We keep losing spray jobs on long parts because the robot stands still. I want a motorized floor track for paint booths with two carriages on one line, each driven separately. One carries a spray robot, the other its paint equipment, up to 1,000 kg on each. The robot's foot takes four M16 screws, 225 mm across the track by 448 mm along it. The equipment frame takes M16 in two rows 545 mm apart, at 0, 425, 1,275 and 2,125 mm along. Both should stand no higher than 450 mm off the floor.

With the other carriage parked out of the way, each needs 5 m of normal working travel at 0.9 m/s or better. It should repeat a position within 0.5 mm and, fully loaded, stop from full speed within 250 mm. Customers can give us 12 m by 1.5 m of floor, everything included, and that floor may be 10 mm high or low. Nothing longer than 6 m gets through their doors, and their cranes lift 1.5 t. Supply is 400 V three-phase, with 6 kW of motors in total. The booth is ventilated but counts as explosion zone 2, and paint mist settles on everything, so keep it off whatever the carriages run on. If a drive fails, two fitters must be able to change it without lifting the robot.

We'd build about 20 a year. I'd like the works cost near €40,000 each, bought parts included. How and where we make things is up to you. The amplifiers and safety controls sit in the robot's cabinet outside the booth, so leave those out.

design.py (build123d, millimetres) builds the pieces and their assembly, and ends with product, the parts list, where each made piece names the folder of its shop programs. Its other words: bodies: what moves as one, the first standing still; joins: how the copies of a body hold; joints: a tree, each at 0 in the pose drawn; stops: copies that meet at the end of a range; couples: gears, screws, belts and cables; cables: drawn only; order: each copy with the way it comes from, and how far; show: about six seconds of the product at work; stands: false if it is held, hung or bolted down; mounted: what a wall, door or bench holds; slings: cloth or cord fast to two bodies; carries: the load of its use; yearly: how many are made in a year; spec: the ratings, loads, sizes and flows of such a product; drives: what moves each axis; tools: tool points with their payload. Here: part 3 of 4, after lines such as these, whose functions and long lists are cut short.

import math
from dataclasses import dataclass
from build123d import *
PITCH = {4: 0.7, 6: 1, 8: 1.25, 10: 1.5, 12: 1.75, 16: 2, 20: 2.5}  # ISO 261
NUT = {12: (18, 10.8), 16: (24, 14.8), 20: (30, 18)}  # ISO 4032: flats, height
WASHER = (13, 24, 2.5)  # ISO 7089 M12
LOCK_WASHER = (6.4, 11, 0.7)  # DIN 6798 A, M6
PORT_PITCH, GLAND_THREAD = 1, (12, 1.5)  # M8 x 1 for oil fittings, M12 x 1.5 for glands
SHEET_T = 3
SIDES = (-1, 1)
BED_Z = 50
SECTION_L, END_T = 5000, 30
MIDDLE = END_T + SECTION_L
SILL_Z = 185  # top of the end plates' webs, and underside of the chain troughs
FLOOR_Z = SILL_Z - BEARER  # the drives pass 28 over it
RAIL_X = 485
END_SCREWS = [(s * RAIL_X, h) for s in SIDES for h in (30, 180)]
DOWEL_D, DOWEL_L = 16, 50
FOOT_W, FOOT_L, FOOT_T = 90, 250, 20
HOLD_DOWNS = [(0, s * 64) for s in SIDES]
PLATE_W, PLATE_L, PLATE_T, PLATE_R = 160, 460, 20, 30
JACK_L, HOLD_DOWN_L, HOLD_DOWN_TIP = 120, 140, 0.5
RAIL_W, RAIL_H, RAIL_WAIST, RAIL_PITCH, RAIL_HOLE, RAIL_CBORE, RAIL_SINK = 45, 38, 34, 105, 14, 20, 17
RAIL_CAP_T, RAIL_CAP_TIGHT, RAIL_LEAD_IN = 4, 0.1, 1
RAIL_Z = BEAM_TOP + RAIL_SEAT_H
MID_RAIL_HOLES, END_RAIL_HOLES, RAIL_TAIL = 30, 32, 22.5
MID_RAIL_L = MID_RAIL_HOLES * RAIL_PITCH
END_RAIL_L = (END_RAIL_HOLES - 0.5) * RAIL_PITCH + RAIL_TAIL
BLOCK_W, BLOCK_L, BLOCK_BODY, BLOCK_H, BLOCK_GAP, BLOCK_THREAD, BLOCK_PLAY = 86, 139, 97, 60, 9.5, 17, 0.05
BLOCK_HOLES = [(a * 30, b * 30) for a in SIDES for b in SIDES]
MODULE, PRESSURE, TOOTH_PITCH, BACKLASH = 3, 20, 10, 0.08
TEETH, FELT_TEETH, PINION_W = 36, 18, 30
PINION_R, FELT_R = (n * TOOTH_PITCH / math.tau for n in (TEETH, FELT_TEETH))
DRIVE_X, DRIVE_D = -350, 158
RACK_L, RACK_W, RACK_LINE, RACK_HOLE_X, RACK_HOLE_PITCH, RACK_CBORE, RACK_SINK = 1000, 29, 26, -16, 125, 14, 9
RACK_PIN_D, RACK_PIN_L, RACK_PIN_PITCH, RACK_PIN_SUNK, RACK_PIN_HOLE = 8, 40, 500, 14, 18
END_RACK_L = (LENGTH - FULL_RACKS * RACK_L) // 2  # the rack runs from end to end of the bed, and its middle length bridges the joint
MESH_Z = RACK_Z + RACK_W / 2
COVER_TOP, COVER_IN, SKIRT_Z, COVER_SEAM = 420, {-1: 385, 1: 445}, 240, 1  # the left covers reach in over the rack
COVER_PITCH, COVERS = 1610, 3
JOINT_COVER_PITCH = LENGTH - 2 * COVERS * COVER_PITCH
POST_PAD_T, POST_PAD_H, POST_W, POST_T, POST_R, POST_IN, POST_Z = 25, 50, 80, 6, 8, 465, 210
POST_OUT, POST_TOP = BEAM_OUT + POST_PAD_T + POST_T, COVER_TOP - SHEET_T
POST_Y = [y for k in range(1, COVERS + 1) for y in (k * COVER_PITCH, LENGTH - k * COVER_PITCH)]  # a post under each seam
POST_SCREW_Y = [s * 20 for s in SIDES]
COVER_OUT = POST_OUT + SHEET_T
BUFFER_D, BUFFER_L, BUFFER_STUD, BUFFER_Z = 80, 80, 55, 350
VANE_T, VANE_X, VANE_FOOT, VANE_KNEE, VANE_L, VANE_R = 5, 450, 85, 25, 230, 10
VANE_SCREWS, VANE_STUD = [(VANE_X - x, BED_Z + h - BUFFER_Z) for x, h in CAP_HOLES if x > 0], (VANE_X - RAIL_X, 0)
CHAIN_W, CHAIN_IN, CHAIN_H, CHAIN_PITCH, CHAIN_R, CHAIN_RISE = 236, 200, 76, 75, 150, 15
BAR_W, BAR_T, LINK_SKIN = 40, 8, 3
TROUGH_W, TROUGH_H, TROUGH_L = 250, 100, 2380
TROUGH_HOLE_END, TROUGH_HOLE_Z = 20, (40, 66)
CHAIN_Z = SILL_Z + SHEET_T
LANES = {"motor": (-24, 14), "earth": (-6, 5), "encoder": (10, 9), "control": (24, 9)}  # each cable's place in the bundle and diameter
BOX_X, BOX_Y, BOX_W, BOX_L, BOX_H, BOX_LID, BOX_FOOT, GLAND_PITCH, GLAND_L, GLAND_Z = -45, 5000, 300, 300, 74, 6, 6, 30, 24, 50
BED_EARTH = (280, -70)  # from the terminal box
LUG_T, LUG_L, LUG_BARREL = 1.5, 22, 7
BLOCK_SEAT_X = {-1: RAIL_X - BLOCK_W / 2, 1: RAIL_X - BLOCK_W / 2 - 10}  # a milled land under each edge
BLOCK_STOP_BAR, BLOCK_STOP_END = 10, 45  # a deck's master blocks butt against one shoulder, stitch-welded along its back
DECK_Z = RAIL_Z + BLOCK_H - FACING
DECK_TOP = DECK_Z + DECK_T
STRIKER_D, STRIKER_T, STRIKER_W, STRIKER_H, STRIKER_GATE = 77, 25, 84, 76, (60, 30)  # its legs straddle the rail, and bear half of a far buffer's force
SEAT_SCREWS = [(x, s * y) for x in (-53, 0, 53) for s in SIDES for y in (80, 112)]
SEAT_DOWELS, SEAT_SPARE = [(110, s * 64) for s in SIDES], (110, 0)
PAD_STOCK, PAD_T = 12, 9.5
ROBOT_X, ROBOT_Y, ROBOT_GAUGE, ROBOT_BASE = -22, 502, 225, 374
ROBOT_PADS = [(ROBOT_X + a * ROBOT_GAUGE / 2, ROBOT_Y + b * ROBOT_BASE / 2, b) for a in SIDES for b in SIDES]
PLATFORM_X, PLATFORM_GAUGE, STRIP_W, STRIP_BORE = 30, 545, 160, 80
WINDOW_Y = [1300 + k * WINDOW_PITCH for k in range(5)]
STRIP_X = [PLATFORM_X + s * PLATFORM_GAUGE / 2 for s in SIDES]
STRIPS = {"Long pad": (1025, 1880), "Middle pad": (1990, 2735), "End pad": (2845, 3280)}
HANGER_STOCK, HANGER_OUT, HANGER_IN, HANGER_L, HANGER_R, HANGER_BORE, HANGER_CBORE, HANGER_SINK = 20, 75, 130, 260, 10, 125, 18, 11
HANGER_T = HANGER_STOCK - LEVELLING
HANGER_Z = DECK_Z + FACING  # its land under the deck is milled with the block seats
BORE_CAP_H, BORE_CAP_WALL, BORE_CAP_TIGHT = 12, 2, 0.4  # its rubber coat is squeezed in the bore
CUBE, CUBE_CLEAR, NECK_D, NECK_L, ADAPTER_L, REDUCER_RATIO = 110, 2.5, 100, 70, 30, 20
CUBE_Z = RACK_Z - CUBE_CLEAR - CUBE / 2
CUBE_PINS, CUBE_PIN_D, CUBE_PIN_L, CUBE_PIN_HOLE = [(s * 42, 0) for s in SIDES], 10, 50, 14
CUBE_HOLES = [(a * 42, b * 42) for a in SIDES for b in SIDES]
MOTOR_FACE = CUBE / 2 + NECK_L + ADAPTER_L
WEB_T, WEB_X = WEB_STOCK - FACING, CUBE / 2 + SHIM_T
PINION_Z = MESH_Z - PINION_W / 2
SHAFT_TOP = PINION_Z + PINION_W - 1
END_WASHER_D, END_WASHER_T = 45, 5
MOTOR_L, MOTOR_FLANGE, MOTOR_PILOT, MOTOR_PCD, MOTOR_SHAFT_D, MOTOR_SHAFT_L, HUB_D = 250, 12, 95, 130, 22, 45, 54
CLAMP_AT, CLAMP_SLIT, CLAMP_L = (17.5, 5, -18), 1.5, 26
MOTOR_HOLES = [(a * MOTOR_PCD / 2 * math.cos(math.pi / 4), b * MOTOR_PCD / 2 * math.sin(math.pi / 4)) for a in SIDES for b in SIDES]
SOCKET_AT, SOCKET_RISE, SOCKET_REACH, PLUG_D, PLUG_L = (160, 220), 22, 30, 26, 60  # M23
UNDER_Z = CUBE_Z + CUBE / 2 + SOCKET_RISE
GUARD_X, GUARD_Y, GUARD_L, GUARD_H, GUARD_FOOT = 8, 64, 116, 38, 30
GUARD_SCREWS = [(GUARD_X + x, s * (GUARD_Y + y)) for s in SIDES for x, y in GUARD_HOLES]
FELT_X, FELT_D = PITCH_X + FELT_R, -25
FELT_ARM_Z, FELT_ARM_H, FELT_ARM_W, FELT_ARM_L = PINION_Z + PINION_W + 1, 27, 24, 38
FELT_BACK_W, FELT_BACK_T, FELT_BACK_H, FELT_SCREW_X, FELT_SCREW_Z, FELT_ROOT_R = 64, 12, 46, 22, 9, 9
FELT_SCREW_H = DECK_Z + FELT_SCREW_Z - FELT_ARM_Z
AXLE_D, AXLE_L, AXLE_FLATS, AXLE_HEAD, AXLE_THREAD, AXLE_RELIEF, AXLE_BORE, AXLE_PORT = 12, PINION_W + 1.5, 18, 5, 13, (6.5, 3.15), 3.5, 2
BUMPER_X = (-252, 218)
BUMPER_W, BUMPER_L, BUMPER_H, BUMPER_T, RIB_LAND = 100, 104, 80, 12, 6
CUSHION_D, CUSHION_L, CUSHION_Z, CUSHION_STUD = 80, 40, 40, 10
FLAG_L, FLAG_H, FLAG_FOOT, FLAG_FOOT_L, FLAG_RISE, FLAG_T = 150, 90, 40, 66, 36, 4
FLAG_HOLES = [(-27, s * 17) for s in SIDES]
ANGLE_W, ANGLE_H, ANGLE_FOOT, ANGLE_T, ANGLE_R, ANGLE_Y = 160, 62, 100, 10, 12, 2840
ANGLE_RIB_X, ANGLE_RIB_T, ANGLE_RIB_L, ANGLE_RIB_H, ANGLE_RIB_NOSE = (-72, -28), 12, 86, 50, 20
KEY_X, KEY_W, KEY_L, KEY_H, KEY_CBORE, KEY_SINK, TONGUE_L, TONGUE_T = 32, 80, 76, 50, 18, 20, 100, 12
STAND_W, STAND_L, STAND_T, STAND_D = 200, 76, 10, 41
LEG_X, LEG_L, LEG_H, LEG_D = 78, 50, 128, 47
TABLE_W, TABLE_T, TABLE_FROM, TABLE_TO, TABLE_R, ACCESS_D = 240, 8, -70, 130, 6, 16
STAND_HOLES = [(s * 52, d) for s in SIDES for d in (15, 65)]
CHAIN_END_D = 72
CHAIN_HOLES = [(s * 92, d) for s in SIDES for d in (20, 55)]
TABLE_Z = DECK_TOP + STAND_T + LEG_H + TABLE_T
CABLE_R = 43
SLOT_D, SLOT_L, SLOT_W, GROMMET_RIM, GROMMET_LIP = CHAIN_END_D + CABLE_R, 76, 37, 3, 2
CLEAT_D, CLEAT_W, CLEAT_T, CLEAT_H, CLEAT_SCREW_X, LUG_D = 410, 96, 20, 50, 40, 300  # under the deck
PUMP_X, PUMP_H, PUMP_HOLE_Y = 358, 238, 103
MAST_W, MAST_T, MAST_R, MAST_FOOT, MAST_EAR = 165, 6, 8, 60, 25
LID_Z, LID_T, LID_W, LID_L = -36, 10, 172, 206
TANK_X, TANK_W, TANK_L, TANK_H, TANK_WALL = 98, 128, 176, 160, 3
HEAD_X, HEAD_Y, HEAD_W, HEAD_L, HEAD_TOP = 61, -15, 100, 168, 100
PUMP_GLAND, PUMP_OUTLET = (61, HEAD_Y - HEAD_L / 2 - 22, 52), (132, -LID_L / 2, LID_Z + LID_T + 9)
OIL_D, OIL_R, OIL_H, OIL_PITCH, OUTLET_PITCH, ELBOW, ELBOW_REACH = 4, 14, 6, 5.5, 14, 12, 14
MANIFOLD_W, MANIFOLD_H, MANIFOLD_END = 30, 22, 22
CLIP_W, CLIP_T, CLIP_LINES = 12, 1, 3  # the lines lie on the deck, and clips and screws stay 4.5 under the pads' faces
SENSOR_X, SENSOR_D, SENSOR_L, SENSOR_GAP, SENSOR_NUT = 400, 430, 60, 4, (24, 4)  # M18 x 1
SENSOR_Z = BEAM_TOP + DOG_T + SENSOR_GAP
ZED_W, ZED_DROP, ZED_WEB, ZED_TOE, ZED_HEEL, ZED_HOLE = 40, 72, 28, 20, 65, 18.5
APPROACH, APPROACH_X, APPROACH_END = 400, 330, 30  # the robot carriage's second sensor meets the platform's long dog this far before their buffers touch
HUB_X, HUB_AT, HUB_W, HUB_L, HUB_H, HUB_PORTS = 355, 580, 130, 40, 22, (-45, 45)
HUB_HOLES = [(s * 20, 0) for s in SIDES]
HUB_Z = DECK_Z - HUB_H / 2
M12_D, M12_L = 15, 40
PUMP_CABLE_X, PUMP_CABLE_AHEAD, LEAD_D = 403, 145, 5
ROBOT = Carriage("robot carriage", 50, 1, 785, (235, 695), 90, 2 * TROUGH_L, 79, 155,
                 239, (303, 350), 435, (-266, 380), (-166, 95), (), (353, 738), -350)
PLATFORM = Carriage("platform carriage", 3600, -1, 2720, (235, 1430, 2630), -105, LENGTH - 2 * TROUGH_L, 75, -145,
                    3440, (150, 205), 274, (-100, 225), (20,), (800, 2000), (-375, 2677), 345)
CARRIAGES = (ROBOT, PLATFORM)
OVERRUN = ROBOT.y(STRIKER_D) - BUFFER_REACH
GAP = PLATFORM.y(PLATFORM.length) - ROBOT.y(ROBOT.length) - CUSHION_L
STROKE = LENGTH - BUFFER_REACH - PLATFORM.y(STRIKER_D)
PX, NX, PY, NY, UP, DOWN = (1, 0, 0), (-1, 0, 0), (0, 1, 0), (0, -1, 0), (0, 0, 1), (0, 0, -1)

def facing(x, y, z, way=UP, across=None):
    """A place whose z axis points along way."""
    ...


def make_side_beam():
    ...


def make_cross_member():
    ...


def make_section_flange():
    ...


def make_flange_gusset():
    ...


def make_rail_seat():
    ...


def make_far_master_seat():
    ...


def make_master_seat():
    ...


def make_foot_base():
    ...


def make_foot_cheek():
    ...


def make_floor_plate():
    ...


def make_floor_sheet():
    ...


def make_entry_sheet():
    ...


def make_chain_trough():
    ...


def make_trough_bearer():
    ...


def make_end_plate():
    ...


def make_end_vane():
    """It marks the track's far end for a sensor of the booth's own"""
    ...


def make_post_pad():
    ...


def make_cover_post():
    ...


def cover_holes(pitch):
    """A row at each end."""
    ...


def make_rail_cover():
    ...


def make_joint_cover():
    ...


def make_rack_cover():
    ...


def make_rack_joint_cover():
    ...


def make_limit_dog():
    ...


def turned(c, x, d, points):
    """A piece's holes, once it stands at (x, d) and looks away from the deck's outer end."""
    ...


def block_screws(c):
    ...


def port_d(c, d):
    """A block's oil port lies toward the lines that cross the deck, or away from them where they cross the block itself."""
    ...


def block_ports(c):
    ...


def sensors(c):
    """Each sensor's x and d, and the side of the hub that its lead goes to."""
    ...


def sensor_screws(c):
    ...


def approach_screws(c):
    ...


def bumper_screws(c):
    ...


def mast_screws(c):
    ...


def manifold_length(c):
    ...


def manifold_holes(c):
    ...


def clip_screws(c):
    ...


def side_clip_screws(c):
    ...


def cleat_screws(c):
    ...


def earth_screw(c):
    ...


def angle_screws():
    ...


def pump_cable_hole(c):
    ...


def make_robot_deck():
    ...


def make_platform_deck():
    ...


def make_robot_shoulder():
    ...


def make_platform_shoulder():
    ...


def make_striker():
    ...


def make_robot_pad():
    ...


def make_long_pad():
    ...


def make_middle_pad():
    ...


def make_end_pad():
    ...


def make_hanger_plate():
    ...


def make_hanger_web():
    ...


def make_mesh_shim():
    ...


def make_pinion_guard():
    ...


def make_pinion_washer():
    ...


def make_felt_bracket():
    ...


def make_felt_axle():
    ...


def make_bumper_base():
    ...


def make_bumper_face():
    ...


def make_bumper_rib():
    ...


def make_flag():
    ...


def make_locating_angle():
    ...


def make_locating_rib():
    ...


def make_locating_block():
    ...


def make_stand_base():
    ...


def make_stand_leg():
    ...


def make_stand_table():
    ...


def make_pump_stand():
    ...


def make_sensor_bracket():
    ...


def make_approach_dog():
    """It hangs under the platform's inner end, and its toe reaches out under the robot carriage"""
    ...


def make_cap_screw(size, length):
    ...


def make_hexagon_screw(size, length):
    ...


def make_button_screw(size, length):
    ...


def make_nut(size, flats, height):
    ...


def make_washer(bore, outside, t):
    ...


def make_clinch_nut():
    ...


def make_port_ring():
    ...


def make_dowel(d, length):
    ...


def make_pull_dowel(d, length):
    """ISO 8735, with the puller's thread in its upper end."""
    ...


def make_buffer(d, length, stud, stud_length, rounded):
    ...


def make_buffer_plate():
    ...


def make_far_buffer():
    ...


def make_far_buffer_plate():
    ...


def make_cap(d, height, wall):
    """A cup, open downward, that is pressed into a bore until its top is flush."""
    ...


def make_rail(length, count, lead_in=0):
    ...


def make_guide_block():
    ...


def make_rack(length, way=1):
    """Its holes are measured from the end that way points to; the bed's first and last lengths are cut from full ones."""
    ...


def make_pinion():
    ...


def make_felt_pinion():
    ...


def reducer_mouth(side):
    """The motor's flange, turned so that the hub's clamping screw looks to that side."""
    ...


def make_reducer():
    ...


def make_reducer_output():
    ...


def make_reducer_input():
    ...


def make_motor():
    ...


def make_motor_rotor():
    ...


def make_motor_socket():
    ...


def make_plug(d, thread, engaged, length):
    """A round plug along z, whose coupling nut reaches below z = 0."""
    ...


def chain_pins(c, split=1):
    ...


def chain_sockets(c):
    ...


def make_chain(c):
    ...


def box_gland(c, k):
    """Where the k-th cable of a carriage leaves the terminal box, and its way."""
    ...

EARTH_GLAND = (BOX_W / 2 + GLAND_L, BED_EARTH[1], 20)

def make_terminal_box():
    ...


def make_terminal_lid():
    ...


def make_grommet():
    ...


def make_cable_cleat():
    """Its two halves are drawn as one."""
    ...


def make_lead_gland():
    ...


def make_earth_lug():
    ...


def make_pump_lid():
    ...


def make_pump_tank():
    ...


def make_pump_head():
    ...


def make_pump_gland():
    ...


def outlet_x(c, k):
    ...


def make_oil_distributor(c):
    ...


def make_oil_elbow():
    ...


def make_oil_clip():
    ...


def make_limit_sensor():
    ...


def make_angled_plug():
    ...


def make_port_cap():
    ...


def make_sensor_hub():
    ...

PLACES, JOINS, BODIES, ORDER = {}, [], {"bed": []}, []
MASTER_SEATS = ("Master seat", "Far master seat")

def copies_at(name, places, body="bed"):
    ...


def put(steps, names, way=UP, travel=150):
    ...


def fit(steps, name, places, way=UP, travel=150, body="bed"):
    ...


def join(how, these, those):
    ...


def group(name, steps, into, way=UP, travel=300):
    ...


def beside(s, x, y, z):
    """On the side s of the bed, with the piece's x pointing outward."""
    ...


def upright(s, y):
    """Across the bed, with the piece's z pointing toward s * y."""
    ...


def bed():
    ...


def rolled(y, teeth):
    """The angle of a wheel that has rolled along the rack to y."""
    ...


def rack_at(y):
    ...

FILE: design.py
def carriage(c):
    """A deck with its drive is built aside, lowered onto its blocks and pushed into mesh, until its shoulder meets the master blocks; what stands on it follows."""
    steps, short = [], c.name.split()[0]
    outward, inward, y = (0, -c.way, 0), (0, c.way, 0), c.y(DRIVE_D)

    def add(name, places, way=UP, travel=60, body=c.name, into=steps):
        return fit(into, name, places, way, travel, body)

    def spot(x, d, z, turn=0):
        return Location((x, c.y(d), z), (0, 0, c.turn + turn))

    def on_deck(points, lift):
        return [Pos(x, c.y(d), DECK_TOP + lift) for x, d in points]

    plate = add(f"{short.title()} deck", [Pos(0, c.end, DECK_Z)])
    if c is ROBOT:
        join("weld", add("Robot pad", [Location((x, v, DECK_TOP), (0, 0, 90 - 90 * b)) for x, v, b in ROBOT_PADS]), plate)
    else:
        for name, ends in STRIPS.items():
            join("weld", add(name, [Pos(x, sum(ends) / 2, DECK_TOP) for x in STRIP_X]), plate)
    shoulder = Pos(-BLOCK_SEAT_X[-1], c.y((c.blocks[0] + c.blocks[-1]) / 2), DECK_Z - BLOCK_STOP_BAR)
    join("weld", add(f"{short.title()} shoulder", [shoulder], DOWN), plate)
    join("weld", add("Striker", [facing(s * RAIL_X, c.y(STRIKER_D + STRIKER_T / 2), DECK_TOP - STRIKER_H, NY) for s in SIDES], outward), plate)

    drive = []
    hanger = add("Hanger plate", [Pos(DRIVE_X, y, HANGER_Z)], into=drive)
    web = add("Hanger web", [facing(DRIVE_X + WEB_X, y, CUBE_Z, NX, NY)], DOWN, into=drive)
    join("weld", web, hanger)
    join("press", add("Reducer dowel", [facing(DRIVE_X + WEB_X + WEB_T - CUBE_PIN_L, y + u, CUBE_Z + v, PX) for u, v in CUBE_PINS], PX, into=drive), web)
    join("press", add("Hanger dowel", [Pos(DRIVE_X + u, y + v, HANGER_Z - 16) for u, v in SEAT_DOWELS], into=drive), hanger)
    group(f"{short} hanger", drive, steps, DOWN, 60)
    add("Screw M10x30", [facing(DRIVE_X + u, y + v, HANGER_Z - HANGER_T + HANGER_SINK, DOWN) for u, v in SEAT_SCREWS], DOWN)
    add("Pinion guard", [Location((DRIVE_X + GUARD_X, y + s * GUARD_Y, HANGER_Z - HANGER_T), (0, 0, 90 - 90 * s)) for s in SIDES], DOWN)
    add("Screw M6x16", [facing(DRIVE_X + u, y + v, HANGER_Z - HANGER_T - SHEET_T, DOWN) for u, v in GUARD_SCREWS], DOWN)

    unit, pinion_body, rotor_body, felt_body = [], f"{short} pinion", f"{short} rotor", f"{short} felt pinion"
    case = spot(DRIVE_X, DRIVE_D, CUBE_Z)
    shaft = Location((DRIVE_X, y, CUBE_Z), (0, 0, rolled(y, TEETH)))
    motor = case * facing(0, MOTOR_FACE, 0, NY)
    output = copies_at("Reducer output", [shaft], pinion_body)
    mouth = case * reducer_mouth(c.way)
    hub = copies_at("Reducer input", [mouth], rotor_body)
    put(unit, copies_at("Reducer", [case], c.name) + output + hub)
    rotor = copies_at("Motor rotor", [motor], rotor_body)
    stator = copies_at("Motor", [motor], c.name)
    sockets = copies_at("Motor socket", [Pos(DRIVE_X, c.y(DRIVE_D + MOTOR_FACE + a), CUBE_Z + CUBE / 2) for a in SOCKET_AT], c.name)
    put(unit, stator + rotor + sockets, inward, 70)
    add("Screw M6x16", [mouth * facing(*CLAMP_AT, PY)], PX, 80, rotor_body, unit)
    join("clamp", hub, rotor)
    add("Screw M8x30", [motor * facing(u, v, -MOTOR_FLANGE, DOWN) for u, v in MOTOR_HOLES], inward, 40, into=unit)
    add("Mesh shim", [facing(DRIVE_X + CUBE / 2, y, CUBE_Z, PX)], NX, 30)
    steps += [{"group": f"{short} drive", "steps": unit}, {"put": [f"@{short} drive"], "path": [[-CUBE_PIN_HOLE, 0, 0], [0, 0, -200]]}]
    add("Screw M10x55", [facing(DRIVE_X + WEB_X + WEB_T, y + u, CUBE_Z + v, PX) for u, v in CUBE_HOLES], PX)
    pinion = add("Pinion", [shaft * Pos(0, 0, MESH_Z - CUBE_Z)], UP, 100, pinion_body)
    add("Pinion washer", [Pos(DRIVE_X, y, PINION_Z + PINION_W)], UP, 70, pinion_body)
    add("Screw M12x30", [Pos(DRIVE_X, y, PINION_Z + PINION_W + END_WASHER_T)], UP, 100, pinion_body)  # set in threadlocker
    join("press", add("Bore cap", [Pos(DRIVE_X, y, HANGER_Z)]), hanger)
    add("Motor plug", [facing(DRIVE_X + SOCKET_REACH, c.y(DRIVE_D + MOTOR_FACE + a), UNDER_Z, PX) for a in SOCKET_AT], PX, 30)

    add("Felt bracket", [spot(FELT_X, 0, FELT_ARM_Z)], outward)
    add("Screw M6x20", [facing(FELT_X + s * FELT_SCREW_X, c.y(-FELT_BACK_T), FELT_ARM_Z + FELT_SCREW_H, outward) for s in SIDES], outward, 30)
    felt = add("Felt pinion", [Location((FELT_X, c.y(FELT_D), MESH_Z), (0, 0, rolled(c.y(FELT_D), FELT_TEETH)))], DOWN, body=felt_body)
    add("Felt axle", [Pos(FELT_X, c.y(FELT_D), FELT_ARM_Z)], DOWN)  # set in threadlocker
    add("Oil elbow", [Pos(FELT_X, c.y(FELT_D), FELT_ARM_Z + FELT_ARM_H)], UP, 30)
    x, d = c.felt_drop
    add("Oil elbow", [facing(x, c.y(d), DECK_Z, DOWN, (math.copysign(1, FELT_LANE - x), 0, 0))], DOWN, 30)

    for k, (x, d, side) in enumerate(sensors(c), 1):
        sensor, toe = [], DECK_Z - ZED_DROP
        add("Sensor bracket", [Pos(x, c.y(d), DECK_Z)], into=sensor)
        add("Limit sensor", [Pos(x, c.y(d), SENSOR_Z)], DOWN, into=sensor)
        add("Sensor nut", [Pos(x, c.y(d), toe - SENSOR_NUT[1])], DOWN, 40, into=sensor)
        add("Sensor nut", [Pos(x, c.y(d), toe + SHEET_T)], UP, 50, into=sensor)
        add("Sensor plug", [spot(x, d, SENSOR_Z + SENSOR_L + 10, -90 * side)], UP, 30, into=sensor)
        group(f"{short} sensor {k}", sensor, steps, DOWN, 60)
    if c is PLATFORM:
        add("Approach dog", [Pos(APPROACH_X, c.y(c.length), DECK_Z)], DOWN)
    add("Screw M6x16", [facing(x, c.y(d), DECK_Z - SHEET_T, DOWN) for x, d in sensor_screws(c) + approach_screws(c)], DOWN, 30)
    add("Sensor hub", [facing(HUB_X, c.y(HUB_AT), HUB_Z, (0, 0, c.way), PX)], DOWN)
    add("Screw M4x30", [facing(HUB_X + u, c.y(HUB_AT), DECK_Z - HUB_H, DOWN) for u, _ in HUB_HOLES], DOWN)
    add("Hub plug", [facing(HUB_X + u, c.y(HUB_AT - HUB_L / 2 - 10), HUB_Z, outward) for u in HUB_PORTS], outward, 15)
    for u, name in zip(HUB_PORTS, ("Hub plug" if c is ROBOT else "Port cap", "Port cap")):
        add(name, [facing(HUB_X + u, c.y(HUB_AT + HUB_L / 2 + 10), HUB_Z, inward)], inward, 15)
    add("Cable cleat", [Pos(c.slot_x, c.y(CLEAT_D), DECK_Z)], DOWN)
    add("Screw M6x60", [facing(x, c.y(d), DECK_Z - CLEAT_H, DOWN) for x, d in cleat_screws(c)], DOWN, 80)
    earth = facing(earth_screw(c)[0], c.y(LUG_D), DECK_Z, DOWN, outward)
    add("Earth lug", [earth], DOWN, 20)
    add("Lock washer", [earth * Pos(0, 0, LUG_T)], DOWN, 20)
    add("Earth screw", [earth * Pos(0, 0, LUG_T + LOCK_WASHER[2])], DOWN, 20)
    ORDER.extend([{"group": c.name, "steps": steps}, {"put": ["@" + c.name], "path": [[MESHING, 0, 1.5], [0, 0, 400]]}])

    def top(name, places, way=UP, travel=60):
        return add(name, places, way, travel, into=ORDER)

    top("Block screw", on_deck(block_screws(c), 0))
    top("Oil elbow", [spot(x, d, DECK_TOP, math.copysign(90, c.line_d - d)) for x, d in [*block_ports(c), c.felt_drop]], UP, 30)
    top("Oil distributor " + str(c.outlets), [spot(*c.manifold, DECK_TOP)])
    top("Screw M4x30", on_deck(turned(c, *c.manifold, manifold_holes(c)), MANIFOLD_H))
    top("Oil clip", [spot(x, d, DECK_TOP) for x, d in clip_screws(c)] + [spot(x, d, DECK_TOP, c.turn + math.copysign(90, x)) for x, d in side_clip_screws(c)])
    top("Clip screw", on_deck(clip_screws(c) + side_clip_screws(c), CLIP_T), UP, 15)
    join("snap", top("Grommet", [Pos(c.slot_x, c.y(SLOT_D), DECK_TOP)]), plate)
    top("Lead gland", on_deck([pump_cable_hole(c)], 0))

    for k, x in enumerate(BUMPER_X):
        parts, here = [], spot(x, c.length, DECK_TOP, 180)
        base = add("Bumper base", [here], into=parts)
        face = add("Bumper face", [here * facing(0, BUMPER_T, BUMPER_T, NY)], into=parts)
        rib = add("Bumper rib", [here * facing(0, BUMPER_T, BUMPER_T, PX)], into=parts)
        join("weld", face, base)
        join("weld", rib, base + face)
        if c is PLATFORM:
            add("Carriage buffer", [here * facing(0, 0, BUMPER_T + CUSHION_Z, PY)], inward, 30, into=parts)
        group(f"{short} bumper {k + 1}", parts, ORDER, UP, 120)
    top("Screw M10x30", on_deck(bumper_screws(c), BUMPER_T))
    if c is PLATFORM:
        parts, here = [], Pos(STRIP_X[1], ANGLE_Y, DECK_TOP)
        angle = add("Locating angle", [here], into=parts)
        join("weld", add("Locating rib", [here * facing(x, -ANGLE_T, ANGLE_T, NX, NY) for x in ANGLE_RIB_X], into=parts), angle)
        group("locating bracket", parts, ORDER, UP, 100)
        top("Screw M10x30", on_deck(angle_screws()[:1], ANGLE_T), UP, 90)
        top("Locating block", [here * Pos(KEY_X, -ANGLE_FOOT, ANGLE_T)])
        top("Screw M10x55", on_deck(angle_screws()[1:], ANGLE_T + KEY_H - KEY_SINK), UP, 90)

    stand = []
    base = add("Stand base", [spot(c.chain_x, STAND_D, DECK_TOP)], into=stand)
    legs = add("Stand leg", [facing(c.chain_x + s * LEG_X, c.y(LEG_D), DECK_TOP + STAND_T, PX) for s in SIDES], into=stand)
    join("weld", legs, base + add("Stand table", [spot(c.chain_x, 0, TABLE_Z - TABLE_T)], into=stand))
    group(f"{short} chain stand", stand, ORDER, UP, 100)
    top("Screw M8x30", on_deck(turned(c, c.chain_x, 0, STAND_HOLES), STAND_T), UP, 180)

    top("Pump stand", [Pos(PUMP_X, c.pump_y, DECK_TOP)])
    top("Screw M8x30", on_deck(mast_screws(c), MAST_T))
    pump = Pos(PUMP_X, c.pump_y, DECK_TOP + PUMP_H)
    parts = {"Pump lid": Pos(), "Pump tank": Pos(TANK_X, 0, LID_Z), "Pump head": Pos(HEAD_X, HEAD_Y, LID_Z + LID_T),
             "Pump gland": facing(PUMP_GLAND[0], HEAD_Y - HEAD_L / 2, PUMP_GLAND[2], NY)}
    put(ORDER, [copies_at(name, [pump * at], c.name)[0] for name, at in parts.items()], PX, 100)
    top("Screw M8x16", [pump * facing(-MAST_T, s * PUMP_HOLE_Y, 0, NX) for s in SIDES], NX, 30)

    JOINTS.extend([
        {"name": pinion_body, "type": "hinge", "on": c.name, "moves": pinion_body, "at": [DRIVE_X, y, CUBE_Z], "axis": list(UP)},
        {"name": rotor_body, "type": "hinge", "on": c.name, "moves": rotor_body, "at": [DRIVE_X, c.y(DRIVE_D + MOTOR_FACE), CUBE_Z], "axis": list(inward)},
        {"name": felt_body, "type": "hinge", "on": c.name, "moves": felt_body, "at": [FELT_X, c.y(FELT_D), MESH_Z], "axis": list(UP)}])
    COUPLES.extend([
        {"follows": pinion_body, "drive": c.name, "ratio": 360 / (TEETH * TOOTH_PITCH), "between": [*pinion, rack_at(y)], "unit": True},
        {"follows": rotor_body, "drive": pinion_body, "ratio": REDUCER_RATIO, "between": hub + output, "unit": True},
        {"follows": felt_body, "drive": c.name, "ratio": 360 / (FELT_TEETH * TOOTH_PITCH), "between": [*felt, rack_at(c.y(FELT_D))], "unit": True}])
    DRIVES.append({"joint": c.name, "by": stator + rotor, "rated": RATED_FORCE, "peak": PEAK_FORCE, "speed": SPEED, "brake": True})


def flags_and_chains():
    for c in CARRIAGES:
        fit(ORDER, "Flag", [Location((c.flag[0], c.y(c.flag[1]), DECK_TOP), (0, 0, c.turn))], UP, 90, c.name)
        fit(ORDER, "Flag screw", [Pos(x, c.y(d), DECK_TOP + FLAG_T) for x, d in turned(c, *c.flag, FLAG_HOLES)], UP, 60, c.name)
        chain = copies_at(c.name.split()[0].title() + " chain", [Location((c.chain_x, c.chain_fixed, CHAIN_Z), (0, 0, c.turn))])
        ORDER.append({"put": chain, "in_place": "threaded"})  # laid into its trough and drawn under the decks link by link
        for s in SIDES:
            fit(ORDER, "Screw M6x16", [facing(c.chain_x + s * TROUGH_W / 2, c.chain_fixed - c.way * TROUGH_HOLE_END, SILL_Z + z, (s, 0, 0)) for z in TROUGH_HOLE_Z], (s, 0, 0), 25)
        fit(ORDER, "Screw M6x16", [Pos(x, c.y(d), TABLE_Z + BAR_T) for x, d in turned(c, c.chain_x, 0, CHAIN_HOLES)], UP, 90, c.name)

def ends_and_covers():
    for e in SIDES:
        steps, outward, outer = [], (0, e, 0), MIDDLE + e * MIDDLE

        def stud(s, out):
            return facing(s * RAIL_X, outer + e * out, BUFFER_Z, outward, (-e, 0, 0))
        fit(steps, "End plate", [upright(e, outer - e * END_T)])
        for s in SIDES:
            foam = copies_at("End buffer" if e < 0 else "Far buffer", [stud(s, -END_T)])
            plate = copies_at("Buffer plate" if e < 0 else "Far buffer plate", [stud(s, -END_T - BUFFER_L)])
            put(steps, foam + plate, (0, -e, 0), 70)
            join("glue", plate, foam)  # bonded by the buffer's maker
        if e > 0:
            vane = facing(VANE_X, outer, BUFFER_Z, outward, NX)
            fit(steps, "End vane", [vane], outward, 40)
            fit(steps, "Screw M6x16", [vane * Pos(x, y, VANE_T) for x, y in VANE_SCREWS], outward, 30)
        under = {-1: 0, 1: VANE_T * (e > 0)}
        fit(steps, "Buffer washer", [stud(s, under[s]) for s in SIDES], outward, 40)
        fit(steps, "Buffer nut", [stud(s, under[s] + WASHER[2]) for s in SIDES], outward, 40)
        group(f"end {e + 3 >> 1}", steps, ORDER, outward, 30)
        fit(ORDER, "End screw", [facing(x, outer, BED_Z + h, outward) for x, h in END_SCREWS], outward, 70)
    for s in SIDES:
        fit(ORDER, "Cover post", [beside(s, POST_OUT, y, POST_TOP) for y in POST_Y], (s, 0, 0), 100)
        fit(ORDER, "Post screw", [facing(s * POST_OUT, y + v, POST_Z, (s, 0, 0)) for y in POST_Y for v in POST_SCREW_Y], (s, 0, 0), 30)
    spans, screws = [MIDDLE + e * (MIDDLE - (k + 0.5) * COVER_PITCH) for e in SIDES for k in range(COVERS)], []
    for name, pitch, s, middles in (
            ("Rack cover", COVER_PITCH, -1, spans), ("Rail cover", COVER_PITCH, 1, spans),
            ("Rack joint cover", JOINT_COVER_PITCH, -1, [MIDDLE]), ("Joint cover", JOINT_COVER_PITCH, 1, [MIDDLE])):
        places = [beside(s, COVER_OUT, y, COVER_TOP) for y in middles]
        fit(ORDER, name, places, UP if pitch == JOINT_COVER_PITCH else (s, 0, 0), 150)
        screws += [place * Pos(x, y) for place in places for x, y in cover_holes(pitch)]
    fit(ORDER, "Cover screw", screws, UP, 15)


MOTOR_TORQUE, MOTOR_RPM, REDUCER_PEAK, EFFICIENCY = 8.2, 3500, 300, 0.94
RATED_FORCE = round(MOTOR_TORQUE * REDUCER_RATIO * EFFICIENCY * 1000 / PINION_R, -1)
PEAK_FORCE = round(REDUCER_PEAK * 1000 / PINION_R, -1)
SPEED = MOTOR_RPM / 60 / REDUCER_RATIO * TEETH * TOOTH_PITCH
PAYLOAD = 1000
MESHING, FELT_LANE = 7, -200
EARTH_WIRE = "#7da32a plastic"

JOINTS = [
    {"name": PLATFORM.name, "type": "slide", "on": "bed", "moves": PLATFORM.name, "at": [-RAIL_X, PLATFORM.y(PLATFORM.blocks[1]), RAIL_Z + RAIL_H / 2],
     "axis": list(PY), "range": [-GAP, STROKE]},
    {"name": ROBOT.name, "type": "slide", "on": "bed", "moves": ROBOT.name, "at": [-RAIL_X, ROBOT_Y, RAIL_Z + RAIL_H / 2],
     "axis": list(PY), "range": [-OVERRUN, STROKE + GAP], "after": {PLATFORM.name: STROKE}}]
COUPLES, DRIVES = [], []
RACK_COPIES = bed()
for each in (PLATFORM, ROBOT):  # the robot carriage is lowered over the platform's dog
    carriage(each)
ends_and_covers()
flags_and_chains()


# ---------------------------------------------------------------- cables and oil lines
def route(body, points, r):
    """Straight runs through the points, with bends of the radius r between them."""
    points = [Vector(p) for p in points]
    ways = [(b - a).normalized() for a, b in zip(points, points[1:])]
    through = [(points[0], ways[0])]
    for corner, a, b in zip(points[1:], ways, ways[1:]):
        cut = r * math.tan(math.radians(a.get_angle(b)) / 2)
        through += [(corner - a * cut, a), (corner + b * cut, b)]
    through.append((points[-1], ways[-1]))
    kept = [t for k, t in enumerate(through) if not k or (t[0] - through[k - 1][0]).length > 1]
    return [[body, [round(v, 1) for v in p], [round(v, 3) for v in way]] for p, way in kept]


def chain_cable(c, name):
    lane, d = LANES[name]
    x, r = c.slot_x + lane, CABLE_R if name == "motor" else 30
    gland, way = box_gland(c, list(LANES).index(name))
    start, z = Vector(BOX_X, BOX_Y, FLOOR_Z) + gland, CHAIN_Z + CHAIN_H / 2
    lead = (x + 65, start.Y, start.Z) if c is ROBOT else start + Vector(way) * 25
    through = route("bed", [start, lead, (x, c.chain_fixed + c.way * 25, z), (x, c.chain_fixed, z)], CABLE_R)
    pins = chain_pins(c)
    for (_, before), (p, t), (_, after) in zip(pins, pins[1:], pins[2:]):
        if max(abs(before.Y), abs(t.Y), abs(after.Y)) > 0.01:
            through.append(["bed" if t.X < 0 else c.name, [x, round(c.chain_fixed + c.way * p.X, 1), round(CHAIN_Z + p.Y, 1)], [0, round(c.way * t.X, 3), round(t.Y, 3)]])
    if name in ("motor", "encoder"):
        at = c.y(DRIVE_D + MOTOR_FACE + SOCKET_AT[name == "encoder"])
        tail = [(x, at, UNDER_Z), (DRIVE_X + SOCKET_REACH + PLUG_L, at, UNDER_Z)]
    elif name == "control":
        tail = [(x, c.y(CLEAT_D + 40), UNDER_Z), (x, c.y(HUB_AT - 60), HUB_Z), (x, c.y(HUB_AT), HUB_Z), (HUB_X - HUB_W / 2 - 16, c.y(HUB_AT), HUB_Z)]
    else:
        tail = [(x, c.y(LUG_D - 90), UNDER_Z), *[(x, c.y(LUG_D - a), DECK_Z - LUG_BARREL / 2) for a in (36, LUG_L)]]
    high = TABLE_Z + CHAIN_H / 2
    through += route(c.name, [(x, c.y(CHAIN_END_D - 30), high), (x, c.y(SLOT_D), high), (x, c.y(SLOT_D), UNDER_Z), *tail], r)
    return {"d": d, "finish": EARTH_WIRE if name == "earth" else "black rubber", "through": through}


def bed_earth():
    start = Vector(BOX_X, BOX_Y, FLOOR_Z) + EARTH_GLAND
    end = (BOX_X + BED_EARTH[0] - LUG_L, start.Y, FLOOR_Z + LUG_BARREL / 2)
    return {"d": LANES["earth"][1], "finish": EARTH_WIRE, "through": [["bed", list(start), list(PX)], ["bed", list(end), list(PX)]]}


def control_cables(c):
    z, plugs = HUB_Z, c.y(HUB_AT - HUB_L / 2 - 10 - M12_L)
    hole_x, hole_d = pump_cable_hole(c)
    gland = Vector(PUMP_X, c.pump_y, DECK_TOP + PUMP_H) + PUMP_GLAND
    x, y = HUB_X + HUB_PORTS[0], c.y(hole_d)
    pump = route(c.name, [(x, plugs, z), (x, y, z), (hole_x, y, z), (hole_x, y, DECK_TOP + 45), (gland.X, y, gland.Z), gland], 18)
    leads = [[[c.name, [x, c.y(d - side * 30), SENSOR_Z + SENSOR_L + 18], [0, -side * c.way, 0]],
              [c.name, [HUB_X + HUB_PORTS[side < 0], c.y(HUB_AT + side * (HUB_L / 2 + 10 + M12_L)), z], [0, -side * c.way, 0]]] for x, d, side in sensors(c)]
    return [{"d": LEAD_D, "finish": "black rubber", "through": through} for through in (pump, *leads)]


def oil_lines(c):
    z, (mx, md) = DECK_TOP + OIL_H, c.manifold

    def at(x, d, height=DECK_TOP + OIL_D / 2):
        return x, c.y(d), height

    def from_outlet(k, row):
        x = mx + outlet_x(c, k)
        return [at(x, md + MANIFOLD_W / 2 + ELBOW_REACH, z), at(x, row)]

    fx, fd = c.felt_drop
    lines = [[*from_outlet(0, c.line_d), at(fx, c.line_d), at(fx, fd + ELBOW_REACH, z)]]
    for s in SIDES:
        for k, d in enumerate(c.blocks, 1):
            row, toward = c.line_d + k * OIL_PITCH, math.copysign(1, c.line_d - d)
            port, x = port_d(c, d) + toward * ELBOW_REACH, s * RAIL_X
            inside = x - s * 2 * OIL_PITCH
            passing = [at(inside, row), at(inside, port - 120)] if k > 2 else [at(x, row)]
            lines.append([*from_outlet(k if s < 0 else c.outlets - k, row), *passing, at(x, port + toward * 50), at(x, port, z)])
    low, high = DECK_Z - OIL_H, FELT_ARM_Z + FELT_ARM_H + OIL_H
    lines.append([at(fx + math.copysign(ELBOW_REACH, FELT_LANE - fx), fd, low), at(FELT_LANE, fd, low), at(FELT_LANE, 14, low), at(FELT_X + 75, 14, low),
                  at(FELT_X + 75, FELT_D, low), at(FELT_X + 52, FELT_D, low), at(FELT_X + 26, FELT_D, high), at(FELT_X + ELBOW_REACH, FELT_D, high)])
    outlet = Vector(PUMP_X, c.pump_y, DECK_TOP + PUMP_H) + PUMP_OUTLET
    inlet, y, over = mx + manifold_length(c) / 2 + ELBOW_REACH, outlet.Y - 20, COVER_TOP + 22
    lines.append([outlet, (outlet.X, y, outlet.Z), (outlet.X, y, over), (inlet + 35, y, over), (inlet + 35, y + 45, z),
                  at(inlet + 35, md + 4, z), at(inlet, md + 4, z)])
    return [{"d": OIL_D, "finish": "copper", "through": route(c.name, line, OIL_R)} for line in lines]


def copies(name, piece):
    return [place * piece for place in PLACES[name]]


if __name__ == "__main__":
    assembly = Compound(children=[
        *copies("Side beam", make_side_beam()),  # Side beam
        *copies("Cross member", make_cross_member()),  # Cross member
        *copies("Section flange", make_section_flange()),  # Section flange
        *copies("Flange gusset", make_flange_gusset()),  # Flange gusset
        *copies("Rail seat", make_rail_seat()),  # Rail seat
        *copies("Master seat", make_master_seat()),  # Master seat
        *copies("Far master seat", make_far_master_seat()),  # Far master seat
        *copies("Foot base", make_foot_base()),  # Foot base
        *copies("Foot cheek", make_foot_cheek()),  # Foot cheek
        *copies("Floor plate", make_floor_plate()),  # Floor plate
        *copies("Floor sheet", make_floor_sheet()),  # Floor sheet
        *copies("Entry sheet", make_entry_sheet()),  # Entry sheet
        *copies("Chain trough", make_chain_trough()),  # Chain trough
        *copies("Trough bearer", make_trough_bearer()),  # Trough bearer
        *copies("End plate", make_end_plate()),  # End plate
        *copies("End vane", make_end_vane()),  # End vane
        *copies("Post pad", make_post_pad()),  # Post pad
        *copies("Cover post", make_cover_post()),  # Cover post
        *copies("Rail cover", make_rail_cover()),  # Rail cover
        *copies("Joint cover", make_joint_cover()),  # Joint cover
        *copies("Rack cover", make_rack_cover()),  # Rack cover
        *copies("Rack joint cover", make_rack_joint_cover()),  # Rack joint cover
        *copies("Limit dog", make_limit_dog()),  # Limit dog
        *copies("Robot deck", make_robot_deck()),  # Robot deck
        *copies("Platform deck", make_platform_deck()),  # Platform deck
        *copies("Robot shoulder", make_robot_shoulder()),  # Robot shoulder
        *copies("Platform shoulder", make_platform_shoulder()),  # Platform shoulder
        *copies("Striker", make_striker()),  # Striker
        *copies("Robot pad", make_robot_pad()),  # Robot pad
        *copies("Long pad", make_long_pad()),  # Long pad
        *copies("Middle pad", make_middle_pad()),  # Middle pad
        *copies("End pad", make_end_pad()),  # End pad
        *copies("Hanger plate", make_hanger_plate()),  # Hanger plate
        *copies("Hanger web", make_hanger_web()),  # Hanger web
        *copies("Mesh shim", make_mesh_shim()),  # Mesh shim
        *copies("Pinion guard", make_pinion_guard()),  # Pinion guard
        *copies("Pinion washer", make_pinion_washer()),  # Pinion washer
        *copies("Felt bracket", make_felt_bracket()),  # Felt bracket
        *copies("Felt axle", make_felt_axle()),  # Felt axle
        *copies("Bumper base", make_bumper_base()),  # Bumper base
        *copies("Bumper face", make_bumper_face()),  # Bumper face
        *copies("Bumper rib", make_bumper_rib()),  # Bumper rib
        *copies("Flag", make_flag()),  # Flag
        *copies("Locating angle", make_locating_angle()),  # Locating angle
        *copies("Locating rib", make_locating_rib()),  # Locating rib
        *copies("Locating block", make_locating_block()),  # Locating block
        *copies("Stand base", make_stand_base()),  # Stand base
        *copies("Stand leg", make_stand_leg()),  # Stand leg
        *copies("Stand table", make_stand_table()),  # Stand table
        *copies("Pump stand", make_pump_stand()),  # Pump stand
        *copies("Sensor bracket", make_sensor_bracket()),  # Sensor bracket
        *copies("Approach dog", make_approach_dog()),  # Approach dog
        *copies("Guide block", make_guide_block()),  # Guide block
        *copies("Rack", make_rack(RACK_L)),  # Rack
        *copies("Near rack", make_rack(END_RACK_L)),  # Near rack
        *copies("Far rack", make_rack(END_RACK_L, -1)),  # Far rack
        *copies("Pinion", make_pinion()),  # Pinion
        *copies("Felt pinion", make_felt_pinion()),  # Felt pinion
        *copies("Reducer", make_reducer()),  # Reducer
        *copies("Reducer output", make_reducer_output()),  # Reducer output
        *copies("Reducer input", make_reducer_input()),  # Reducer input
        *copies("Motor", make_motor()),  # Motor
        *copies("Motor rotor", make_motor_rotor()),  # Motor rotor
        *copies("Motor socket", make_motor_socket()),  # Motor socket
        *copies("Terminal box", make_terminal_box()),  # Terminal box
        *copies("Terminal lid", make_terminal_lid()),  # Terminal lid
        *copies("Grommet", make_grommet()),  # Grommet
        *copies("Cable cleat", make_cable_cleat()),  # Cable cleat
        *copies("Lead gland", make_lead_gland()),  # Lead gland
        *copies("Earth lug", make_earth_lug()),  # Earth lug
        *copies("Port ring", make_port_ring()),  # Port ring
        *copies("Clinch nut", make_clinch_nut()),  # Clinch nut
        *copies("Pump lid", make_pump_lid()),  # Pump lid
        *copies("Pump tank", make_pump_tank()),  # Pump tank
        *copies("Pump head", make_pump_head()),  # Pump head
        *copies("Pump gland", make_pump_gland()),  # Pump gland
        *copies("Oil elbow", make_oil_elbow()),  # Oil elbow
        *copies("Oil clip", make_oil_clip()),  # Oil clip
        *copies("Limit sensor", make_limit_sensor()),  # Limit sensor
        *copies("Sensor hub", make_sensor_hub()),  # Sensor hub
        *copies("Middle rail", make_rail(MID_RAIL_L, MID_RAIL_HOLES)),  # Middle rail
        *copies("End rail", make_rail(END_RAIL_L, END_RAIL_HOLES, RAIL_LEAD_IN)),  # End rail
        *copies("Rail cap", make_cap(RAIL_CBORE + RAIL_CAP_TIGHT, RAIL_CAP_T, 2)),  # Rail cap
        *copies("Bore cap", make_cap(HANGER_BORE + BORE_CAP_TIGHT, BORE_CAP_H, BORE_CAP_WALL)),  # Bore cap
        *copies("Robot chain", make_chain(ROBOT)),  # Robot chain
        *copies("Platform chain", make_chain(PLATFORM)),  # Platform chain
        *copies("Oil distributor 5", make_oil_distributor(ROBOT)),  # Oil distributor 5
        *copies("Oil distributor 7", make_oil_distributor(PLATFORM)),  # Oil distributor 7
        *copies("Motor plug", make_plug(PLUG_D, 23, 10, PLUG_L)),  # Motor plug
        *copies("Hub plug", make_plug(M12_D, 12, 8, M12_L)),  # Hub plug
        *copies("Port cap", make_port_cap()),  # Port cap
        *copies("Sensor plug", make_angled_plug()),  # Sensor plug
        *copies("Sensor nut", make_nut(18, *SENSOR_NUT)),  # Sensor nut
        *copies("End buffer", make_buffer(BUFFER_D, BUFFER_L, 12, BUFFER_STUD, False)),  # End buffer
        *copies("Buffer plate", make_buffer_plate()),  # Buffer plate
        *copies("Far buffer", make_far_buffer()),  # Far buffer
        *copies("Far buffer plate", make_far_buffer_plate()),  # Far buffer plate
        *copies("Carriage buffer", make_buffer(CUSHION_D, CUSHION_L, 10, CUSHION_STUD, True)),  # Carriage buffer
        *copies("Jack screw", make_hexagon_screw(20, JACK_L)),  # Jack screw
        *copies("Hold-down screw", make_hexagon_screw(20, HOLD_DOWN_L)),  # Hold-down screw
        *copies("Joint bolt", make_cap_screw(16, 80)),  # Joint bolt
        *copies("End screw", make_cap_screw(16, 55)),  # End screw
        *copies("Rail screw", make_cap_screw(12, 40)),  # Rail screw
        *copies("Rack screw", make_cap_screw(8, 30)),  # Rack screw
        *copies("Block screw", make_cap_screw(12, 40)),  # Block screw
        *copies("Screw M12x30", make_cap_screw(12, 30)),  # Screw M12x30
        *copies("Screw M10x55", make_cap_screw(10, 55)),  # Screw M10x55
        *copies("Screw M10x30", make_cap_screw(10, 30)),  # Screw M10x30
        *copies("Screw M8x30", make_cap_screw(8, 30)),  # Screw M8x30
        *copies("Screw M8x16", make_cap_screw(8, 16)),  # Screw M8x16
        *copies("Screw M6x20", make_cap_screw(6, 20)),  # Screw M6x20
        *copies("Screw M6x16", make_cap_screw(6, 16)),  # Screw M6x16
        *copies("Screw M6x60", make_cap_screw(6, 60)),  # Screw M6x60
        *copies("Earth screw", make_cap_screw(6, 12)),  # Earth screw
        *copies("Lock washer", make_washer(*LOCK_WASHER)),  # Lock washer
        *copies("Screw M4x30", make_cap_screw(4, 30)),  # Screw M4x30
        *copies("Clip screw", make_button_screw(4, 8)),  # Clip screw
        *copies("Cover screw", make_button_screw(6, 10)),  # Cover screw
        *copies("Flag screw", make_button_screw(6, 10)),  # Flag screw
        *copies("Post screw", make_button_screw(8, 20)),  # Post screw
        *copies("Foot nut", make_nut(20, *NUT[20])),  # Foot nut
        *copies("Joint nut", make_nut(16, *NUT[16])),  # Joint nut
        *copies("Buffer nut", make_nut(12, *NUT[12])),  # Buffer nut
        *copies("Buffer washer", make_washer(*WASHER)),  # Buffer washer
        *copies("Joint dowel", make_dowel(DOWEL_D, DOWEL_L)),  # Joint dowel
        *copies("Hanger dowel", make_dowel(10, 32)),  # Hanger dowel
        *copies("Reducer dowel", make_pull_dowel(CUBE_PIN_D, CUBE_PIN_L)),  # Reducer dowel
        *copies("Rack dowel", make_pull_dowel(RACK_PIN_D, RACK_PIN_L)),  # Rack dowel
    ])


# ---------------------------------------------------------------- product
WHITE, BLACK, PRIMED = "#e9e9e2 paint", "black paint", "#a59a50 paint"
S235, S355 = "mild steel S235", "structural steel S355"
RACK_SET = "helical rack and pinion set, module 3, grade 7, with felt pinion"
REDUCER = "right-angle planetary reducer 110, 20:1, 170 N m, 300 N m peak, splined shaft W32, Ex h"
MOTOR = "AC servo motor 110, 400 V, 3 kW, 3500 rpm, 8.2 N m, Ex ec IIB T3, with 24 V brake, absolute encoder and PTC thermal protector"
TERMINAL_BOX = "steel terminal box 300 x 300 x 80, Ex e, IP66, 630 V 30 A, with a screen between power and signals, six M23 sockets and nine EMC glands"
PUMP = "electric oil pump 24 V 30 W, 3 l, Ex ec, with timer and level switch"
END_BUFFER = "cellular polyurethane buffer 80 x 80 with steel face plate, stud M12, 700 J"
FAR_BUFFER = "cellular polyurethane block buffer 90 x 160 x 80 with steel face plate, stud M12, 1400 J"


def made(name, finish=WHITE, material=S235, threads=()):
    return {name: {"folder": name.lower().replace(" ", "_"), "material": material, "finish": finish, **({"threads": list(threads)} if threads else {})}}


def standard(name, size, finish="blackened steel"):
    return {name: {"bought": size, "finish": finish}}


def unit(name, sold_as, material, finish, grams, threads=()):
    return {name: {"bought": sold_as, "material": material, "finish": finish, "grams": grams, **({"threads": list(threads)} if threads else {})}}


def thread(size, start, way, length, male=False, pitch=None):
    return {"male": male, "d": size, "pitch": pitch or PITCH[size], "from": list(start), "to": list(Vector(start) + Vector(way) * length)}


def chain_unit(name, c):
    inserts = [thread(6, at, (-math.copysign(1, at[0]), 0, 0), 16) for at in chain_sockets(c)]
    return unit(name, f"antistatic energy chain 60 x 200, R150, {c.chain_links} links, with dividers, and end brackets with strain relief", "PA6-GF30", "black plastic", 270 * c.chain_links, inserts)


product = {
    "name": "Floor travel track with two carriages",
    "yearly": 20,
    "pieces": {
        **{k: v for name in (
            "Cross member", "Section flange", "Flange gusset", "Rail seat", *MASTER_SEATS, "Foot cheek", "Floor sheet",
            "Entry sheet", "Chain trough", "Trough bearer", "Post pad", "Cover post", "Rail cover", "Joint cover", "Rack cover", "Rack joint cover", "End vane",
            "Striker", "Bumper base", "Bumper face", "Bumper rib", "Flag", "Locating angle", "Locating rib", "Locating block", "Stand base",
            "Stand leg", "Stand table", "Pump stand", "Robot shoulder", "Platform shoulder") for k, v in made(name).items()},
        **{k: v for name in ("Side beam", "End plate", "Robot deck", "Platform deck") for k, v in made(name, WHITE, S355).items()},
        **{k: v for name in ("Robot pad", *STRIPS) for k, v in made(name, PRIMED).items()},
        **{k: v for name in ("Hanger plate", "Hanger web") for k, v in made(name, BLACK).items()},
        **{k: v for name in ("Limit dog", "Approach dog", "Sensor bracket", "Pinion guard") for k, v in made(name, "zinc steel").items()},
        **made("Mesh shim", "ground steel"),
        **made("Pinion washer", "blackened steel", "steel C45"),
        **made("Foot base", threads=[thread(20, (0, 0, 0), UP, FOOT_T)]),
        **made("Floor plate", BLACK, threads=[thread(20, (x, y, 0), UP, PLATE_T) for x, y in HOLD_DOWNS]),
        **made("Felt bracket", "zinc steel", threads=[thread(8, (0, FELT_D, 0), UP, FELT_ARM_H, False, PORT_PITCH)]),
        **made("Felt axle", "zinc steel", "free-cutting steel 11SMnPb30", [thread(8, (0, 0, AXLE_THREAD), DOWN, AXLE_THREAD - AXLE_RELIEF[1], True, PORT_PITCH)]),
        **standard("Jack screw", f"ISO4017 M20x{JACK_L}"),
        **standard("Hold-down screw", f"ISO4017 M20x{HOLD_DOWN_L}"),
        **standard("Joint bolt", "ISO4762 M16x80"),
        **standard("End screw", "ISO4762 M16x55"),
        **standard("Rail screw", "ISO4762 M12x40"),
        **standard("Rack screw", "ISO4762 M8x30"),
        **standard("Block screw", "ISO4762 M12x40"),
        **standard("Screw M12x30", "ISO4762 M12x30"),
        **standard("Screw M10x55", "ISO4762 M10x55"),
        **standard("Screw M10x30", "ISO4762 M10x30"),
        **standard("Screw M8x30", "ISO4762 M8x30"),
        **standard("Screw M8x16", "ISO4762 M8x16"),
        **standard("Screw M6x20", "ISO4762 M6x20"),
        **standard("Screw M6x16", "ISO4762 M6x16"),
        **standard("Screw M6x60", "ISO4762 M6x60"),
        **standard("Earth screw", "ISO4762 M6x12", "zinc steel"),
        **standard("Clinch nut", "CLINCH M6", "bare steel"),  # unplated: it is stress relieved with the frame, then its thread is chased and masked for the paint
        **standard("Port ring", "ORING 5x1.5", "black rubber"),
        **standard("Screw M4x30", "ISO4762 M4x30"),
        **standard("Clip screw", "ISO7380 M4x8", "zinc steel"),
        **standard("Cover screw", "ISO7380 M6x10", "zinc steel"),
        **standard("Flag screw", "ISO7380 M6x10", "zinc steel"),
        **standard("Post screw", "ISO7380 M8x20", "zinc steel"),
        **standard("Foot nut", "ISO4032 M20"),
        **standard("Joint nut", "ISO4032 M16"),
        **standard("Buffer nut", "ISO4032 M12", "zinc steel"),
        **standard("Buffer washer", "ISO7089 M12"),
        **standard("Joint dowel", f"ISO2338 {DOWEL_D}x{DOWEL_L}", "ground steel"),
        **standard("Hanger dowel", "ISO2338 10x32", "ground steel"),
        **unit("Reducer dowel", f"dowel pin with puller thread ISO 8735 {CUBE_PIN_D} m6 x {CUBE_PIN_L}", "steel", "ground steel", 29),
        **unit("Rack dowel", f"dowel pin with puller thread ISO 8735 {RACK_PIN_D} m6 x {RACK_PIN_L}", "steel", "ground steel", 15),
        **unit("Lock washer", "toothed lock washer DIN 6798 A M6", "spring steel", "zinc steel", 0.4),
        **unit("Rail cap", "screw hole cap C12 for profile rail 45", "acetal (POM)", "black plastic", 1.2),
        **unit("Bore cap", "end cover 125 x 12, NBR with a steel core", "rubber NBR", "black rubber", 110),
        **unit("Middle rail", f"profile rail 45, {MID_RAIL_L:.0f} long", "bearing steel", "blackened steel", round(10.4 * MID_RAIL_L)),
        **unit("End rail", f"profile rail 45, {END_RAIL_L:.0f} long", "bearing steel", "blackened steel", round(10.4 * END_RAIL_L)),
        **unit("Guide block", "ball guide block 45, narrow and low, 77.6 kN", "bearing steel", "ground steel", 2100,
               [thread(12, (x, y, BLOCK_H), DOWN, BLOCK_THREAD) for x, y in BLOCK_HOLES]),
        **unit("Rack", RACK_SET, "steel C45", "blackened steel", 5600),
        **unit("Near rack", RACK_SET, "steel C45", "blackened steel", 2970),
        **unit("Far rack", RACK_SET, "steel C45", "blackened steel", 2970),
        **unit("Pinion", RACK_SET, "case-hardening steel 16MnCr5", "blackened steel", 2200),
        **unit("Felt pinion", RACK_SET, "felt", "#eadfbd felt", 30),
        **unit("Reducer", REDUCER, "steel", BLACK, 9000,
               [thread(10, (s * CUBE / 2, y, z), (-s, 0, 0), 20) for s in SIDES for y, z in CUBE_HOLES] + [thread(8, (x, MOTOR_FACE, z), NY, 22) for x, z in MOTOR_HOLES]),
        **unit("Reducer output", REDUCER, "steel", "ground steel", 1800, [thread(12, (0, 0, SHAFT_TOP - CUBE_Z), DOWN, 28)]),
        **unit("Reducer input", REDUCER, "steel", "ground steel", 1200, [thread(6, (CLAMP_AT[0], -CLAMP_SLIT / 2, CLAMP_AT[2]), NY, 16)]),
        **unit("Motor", MOTOR, "aluminium", BLACK, 8000),
        **unit("Motor rotor", MOTOR, "steel", "ground steel", 2500),
        **unit("Motor socket", MOTOR, "zinc", "nickel", 120, [thread(23, (SOCKET_REACH, 0, SOCKET_RISE), NX, 12, True, 1)]),
        **unit("Motor plug", "circular plug M23, keyed, 630 V 30 A, Ex ec", "zinc", "nickel", 130, [thread(23, (0, 0, 0), DOWN, 10, False, 1)]),
        **chain_unit("Robot chain", ROBOT),
        **chain_unit("Platform chain", PLATFORM),
        **unit("Terminal box", TERMINAL_BOX, "steel", BLACK, 3900),
        **unit("Terminal lid", TERMINAL_BOX, "steel", "#e0e0dc paint", 1200),
        **unit("Grommet", f"split cable grommet {SLOT_L} x {SLOT_W} for four cables", "rubber NBR", "black rubber", 60),
        **unit("Cable cleat", "two-part cable cleat for 14, 9 and 9 mm", "PP", "black plastic", 60),
        **unit("Lead gland", "sealing gland M12 x 1.5, grips 3 to 6 mm", "PA6", "grey plastic", 4, [thread(12, (0, 0, 0), DOWN, 12, True, GLAND_THREAD[1])]),
        **unit("Earth lug", "tube cable lug 6 mm2 for M6", "copper", "tin", 4),
        **unit("End buffer", END_BUFFER, "foam", "black rubber", 400, [thread(12, (0, 0, BUFFER_STUD), DOWN, 45, True)]),
        **unit("Buffer plate", END_BUFFER, "steel", "blackened steel", 470),
        **unit("Far buffer", FAR_BUFFER, "foam", "black rubber", 1050, [thread(12, (0, 0, BUFFER_STUD), DOWN, 45, True)]),
        **unit("Far buffer plate", FAR_BUFFER, "steel", "blackened steel", 1350),
        **unit("Carriage buffer", "cellular polyurethane buffer 80 x 40, stud M10, 350 J", "foam", "#e6dfc4 rubber", 210, [thread(10, (0, 0, 0), UP, CUSHION_STUD, True)]),
        **unit("Pump lid", PUMP, "aluminium", "#d8d8d8 paint", 900, [thread(8, (0, s * PUMP_HOLE_Y, 0), PX, LID_T) for s in SIDES]),
        **unit("Pump tank", PUMP, "PC", "#17130f plastic", 2900),  # with its oil
        **unit("Pump head", PUMP, "ABS", "#b4b2ba plastic", 1500),
        **unit("Pump gland", PUMP, "PA6", "black plastic", 15),
        **unit("Oil distributor 5", "metering oil distributor, 5 outlets for tube 4", "aluminium", "aluminium", 260),
        **unit("Oil distributor 7", "metering oil distributor, 7 outlets for tube 4", "aluminium", "aluminium", 340),
        **unit("Oil elbow", "compression elbow M8 x 1 taper for tube 4", "brass", "brass", 16, [thread(8, (0, 0, 0), DOWN, 8, True, PORT_PITCH)]),
        **unit("Oil clip", "one-hole tube clip for four tubes of 4", "steel", "zinc steel", 4),
        **unit("Limit sensor", "inductive sensor M18 x 1, 8 mm, 24 V, normally closed, Ex ec", "brass", "nickel", 60,
               [thread(18, (0, 0, 0), UP, SENSOR_L, True, 1), thread(12, (0, 0, SENSOR_L), UP, 10, True, 1)]),
        **unit("Sensor nut", "thin nut M18 x 1", "brass", "nickel", 8, [thread(18, (0, 0, 0), UP, SENSOR_NUT[1], False, 1)]),
        **unit("Sensor plug", "moulded lead end M12, keyed, angled, 24 V 4 A", "PA6", "black plastic", 20, [thread(12, (0, 0, 0), DOWN, 8, False, 1)]),
        **unit("Hub plug", "moulded lead end M12, keyed, straight, 24 V 4 A", "PA6", "black plastic", 18, [thread(12, (0, 0, 0), DOWN, 8, False, 1)]),

        **unit("Sensor hub", "passive distribution box 24 V 8 A, four M12 ports, Ex ec", "PBT-GF30", "black plastic", 220,
               [thread(12, (x, s * HUB_L / 2, 0), (0, s, 0), 10, True, 1) for s in SIDES for x in HUB_PORTS]),
        **unit("Port cap", "screw cap for a spare M12 port", "PA6", "black plastic", 1, [thread(12, (0, 0, 0), DOWN, 8, False, 1)]),
    },
    "bodies": BODIES,
    "joins": JOINS,
    "joints": JOINTS,
    # The ranges end where the buffers are touched; they then give up to 56 mm at the bed's ends, and 28 between the carriages
    # The near pair takes 1,400 J and the far pair 2,800; the loaded platform (1,830 kg with its rotor) brings 1,000 J at full speed, and 1,150 with
    # its drive still pushing. The rails reach 85 past the outer blocks at the touch, so these stay on however far the foam gives.
    # The pair between the carriages takes 700 J; the controller holds their closing speed to 1.2 m/s, which is 570 J with both loaded.
    "stops": [
        {"joint": ROBOT.name, "at": -OVERRUN, "between": ["Striker-3", "Buffer plate-1"]},
        {"joint": ROBOT.name, "at": STROKE + GAP, "between": ["Bumper face-3", "Carriage buffer-1"]},
        {"joint": PLATFORM.name, "at": -GAP, "between": ["Carriage buffer-1", "Bumper face-3"]},
        {"joint": PLATFORM.name, "at": STROKE, "between": ["Striker-1", "Far buffer plate-1"]}],
    "couples": COUPLES,
    "drives": DRIVES,
    # With the end buffers pressed home, 375 of the robot chain's upper run and 225 of the platform chain's still lie straight, and a stand's table
    # takes 142 of that: the buffers stop an overrun, and neither chain goes taut.
    "slings": [["Robot chain-1", "bed", ROBOT.name], ["Platform chain-1", "bed", PLATFORM.name]],
    "tools": [{"on": "Robot pad-1", "at": [ROBOT_X, ROBOT_Y, DECK_TOP + PAD_T], "payload_kg": PAYLOAD},
              {"on": "Middle pad-1", "at": [PLATFORM_X, WINDOW_Y[2], DECK_TOP + PAD_T], "payload_kg": PAYLOAD}],
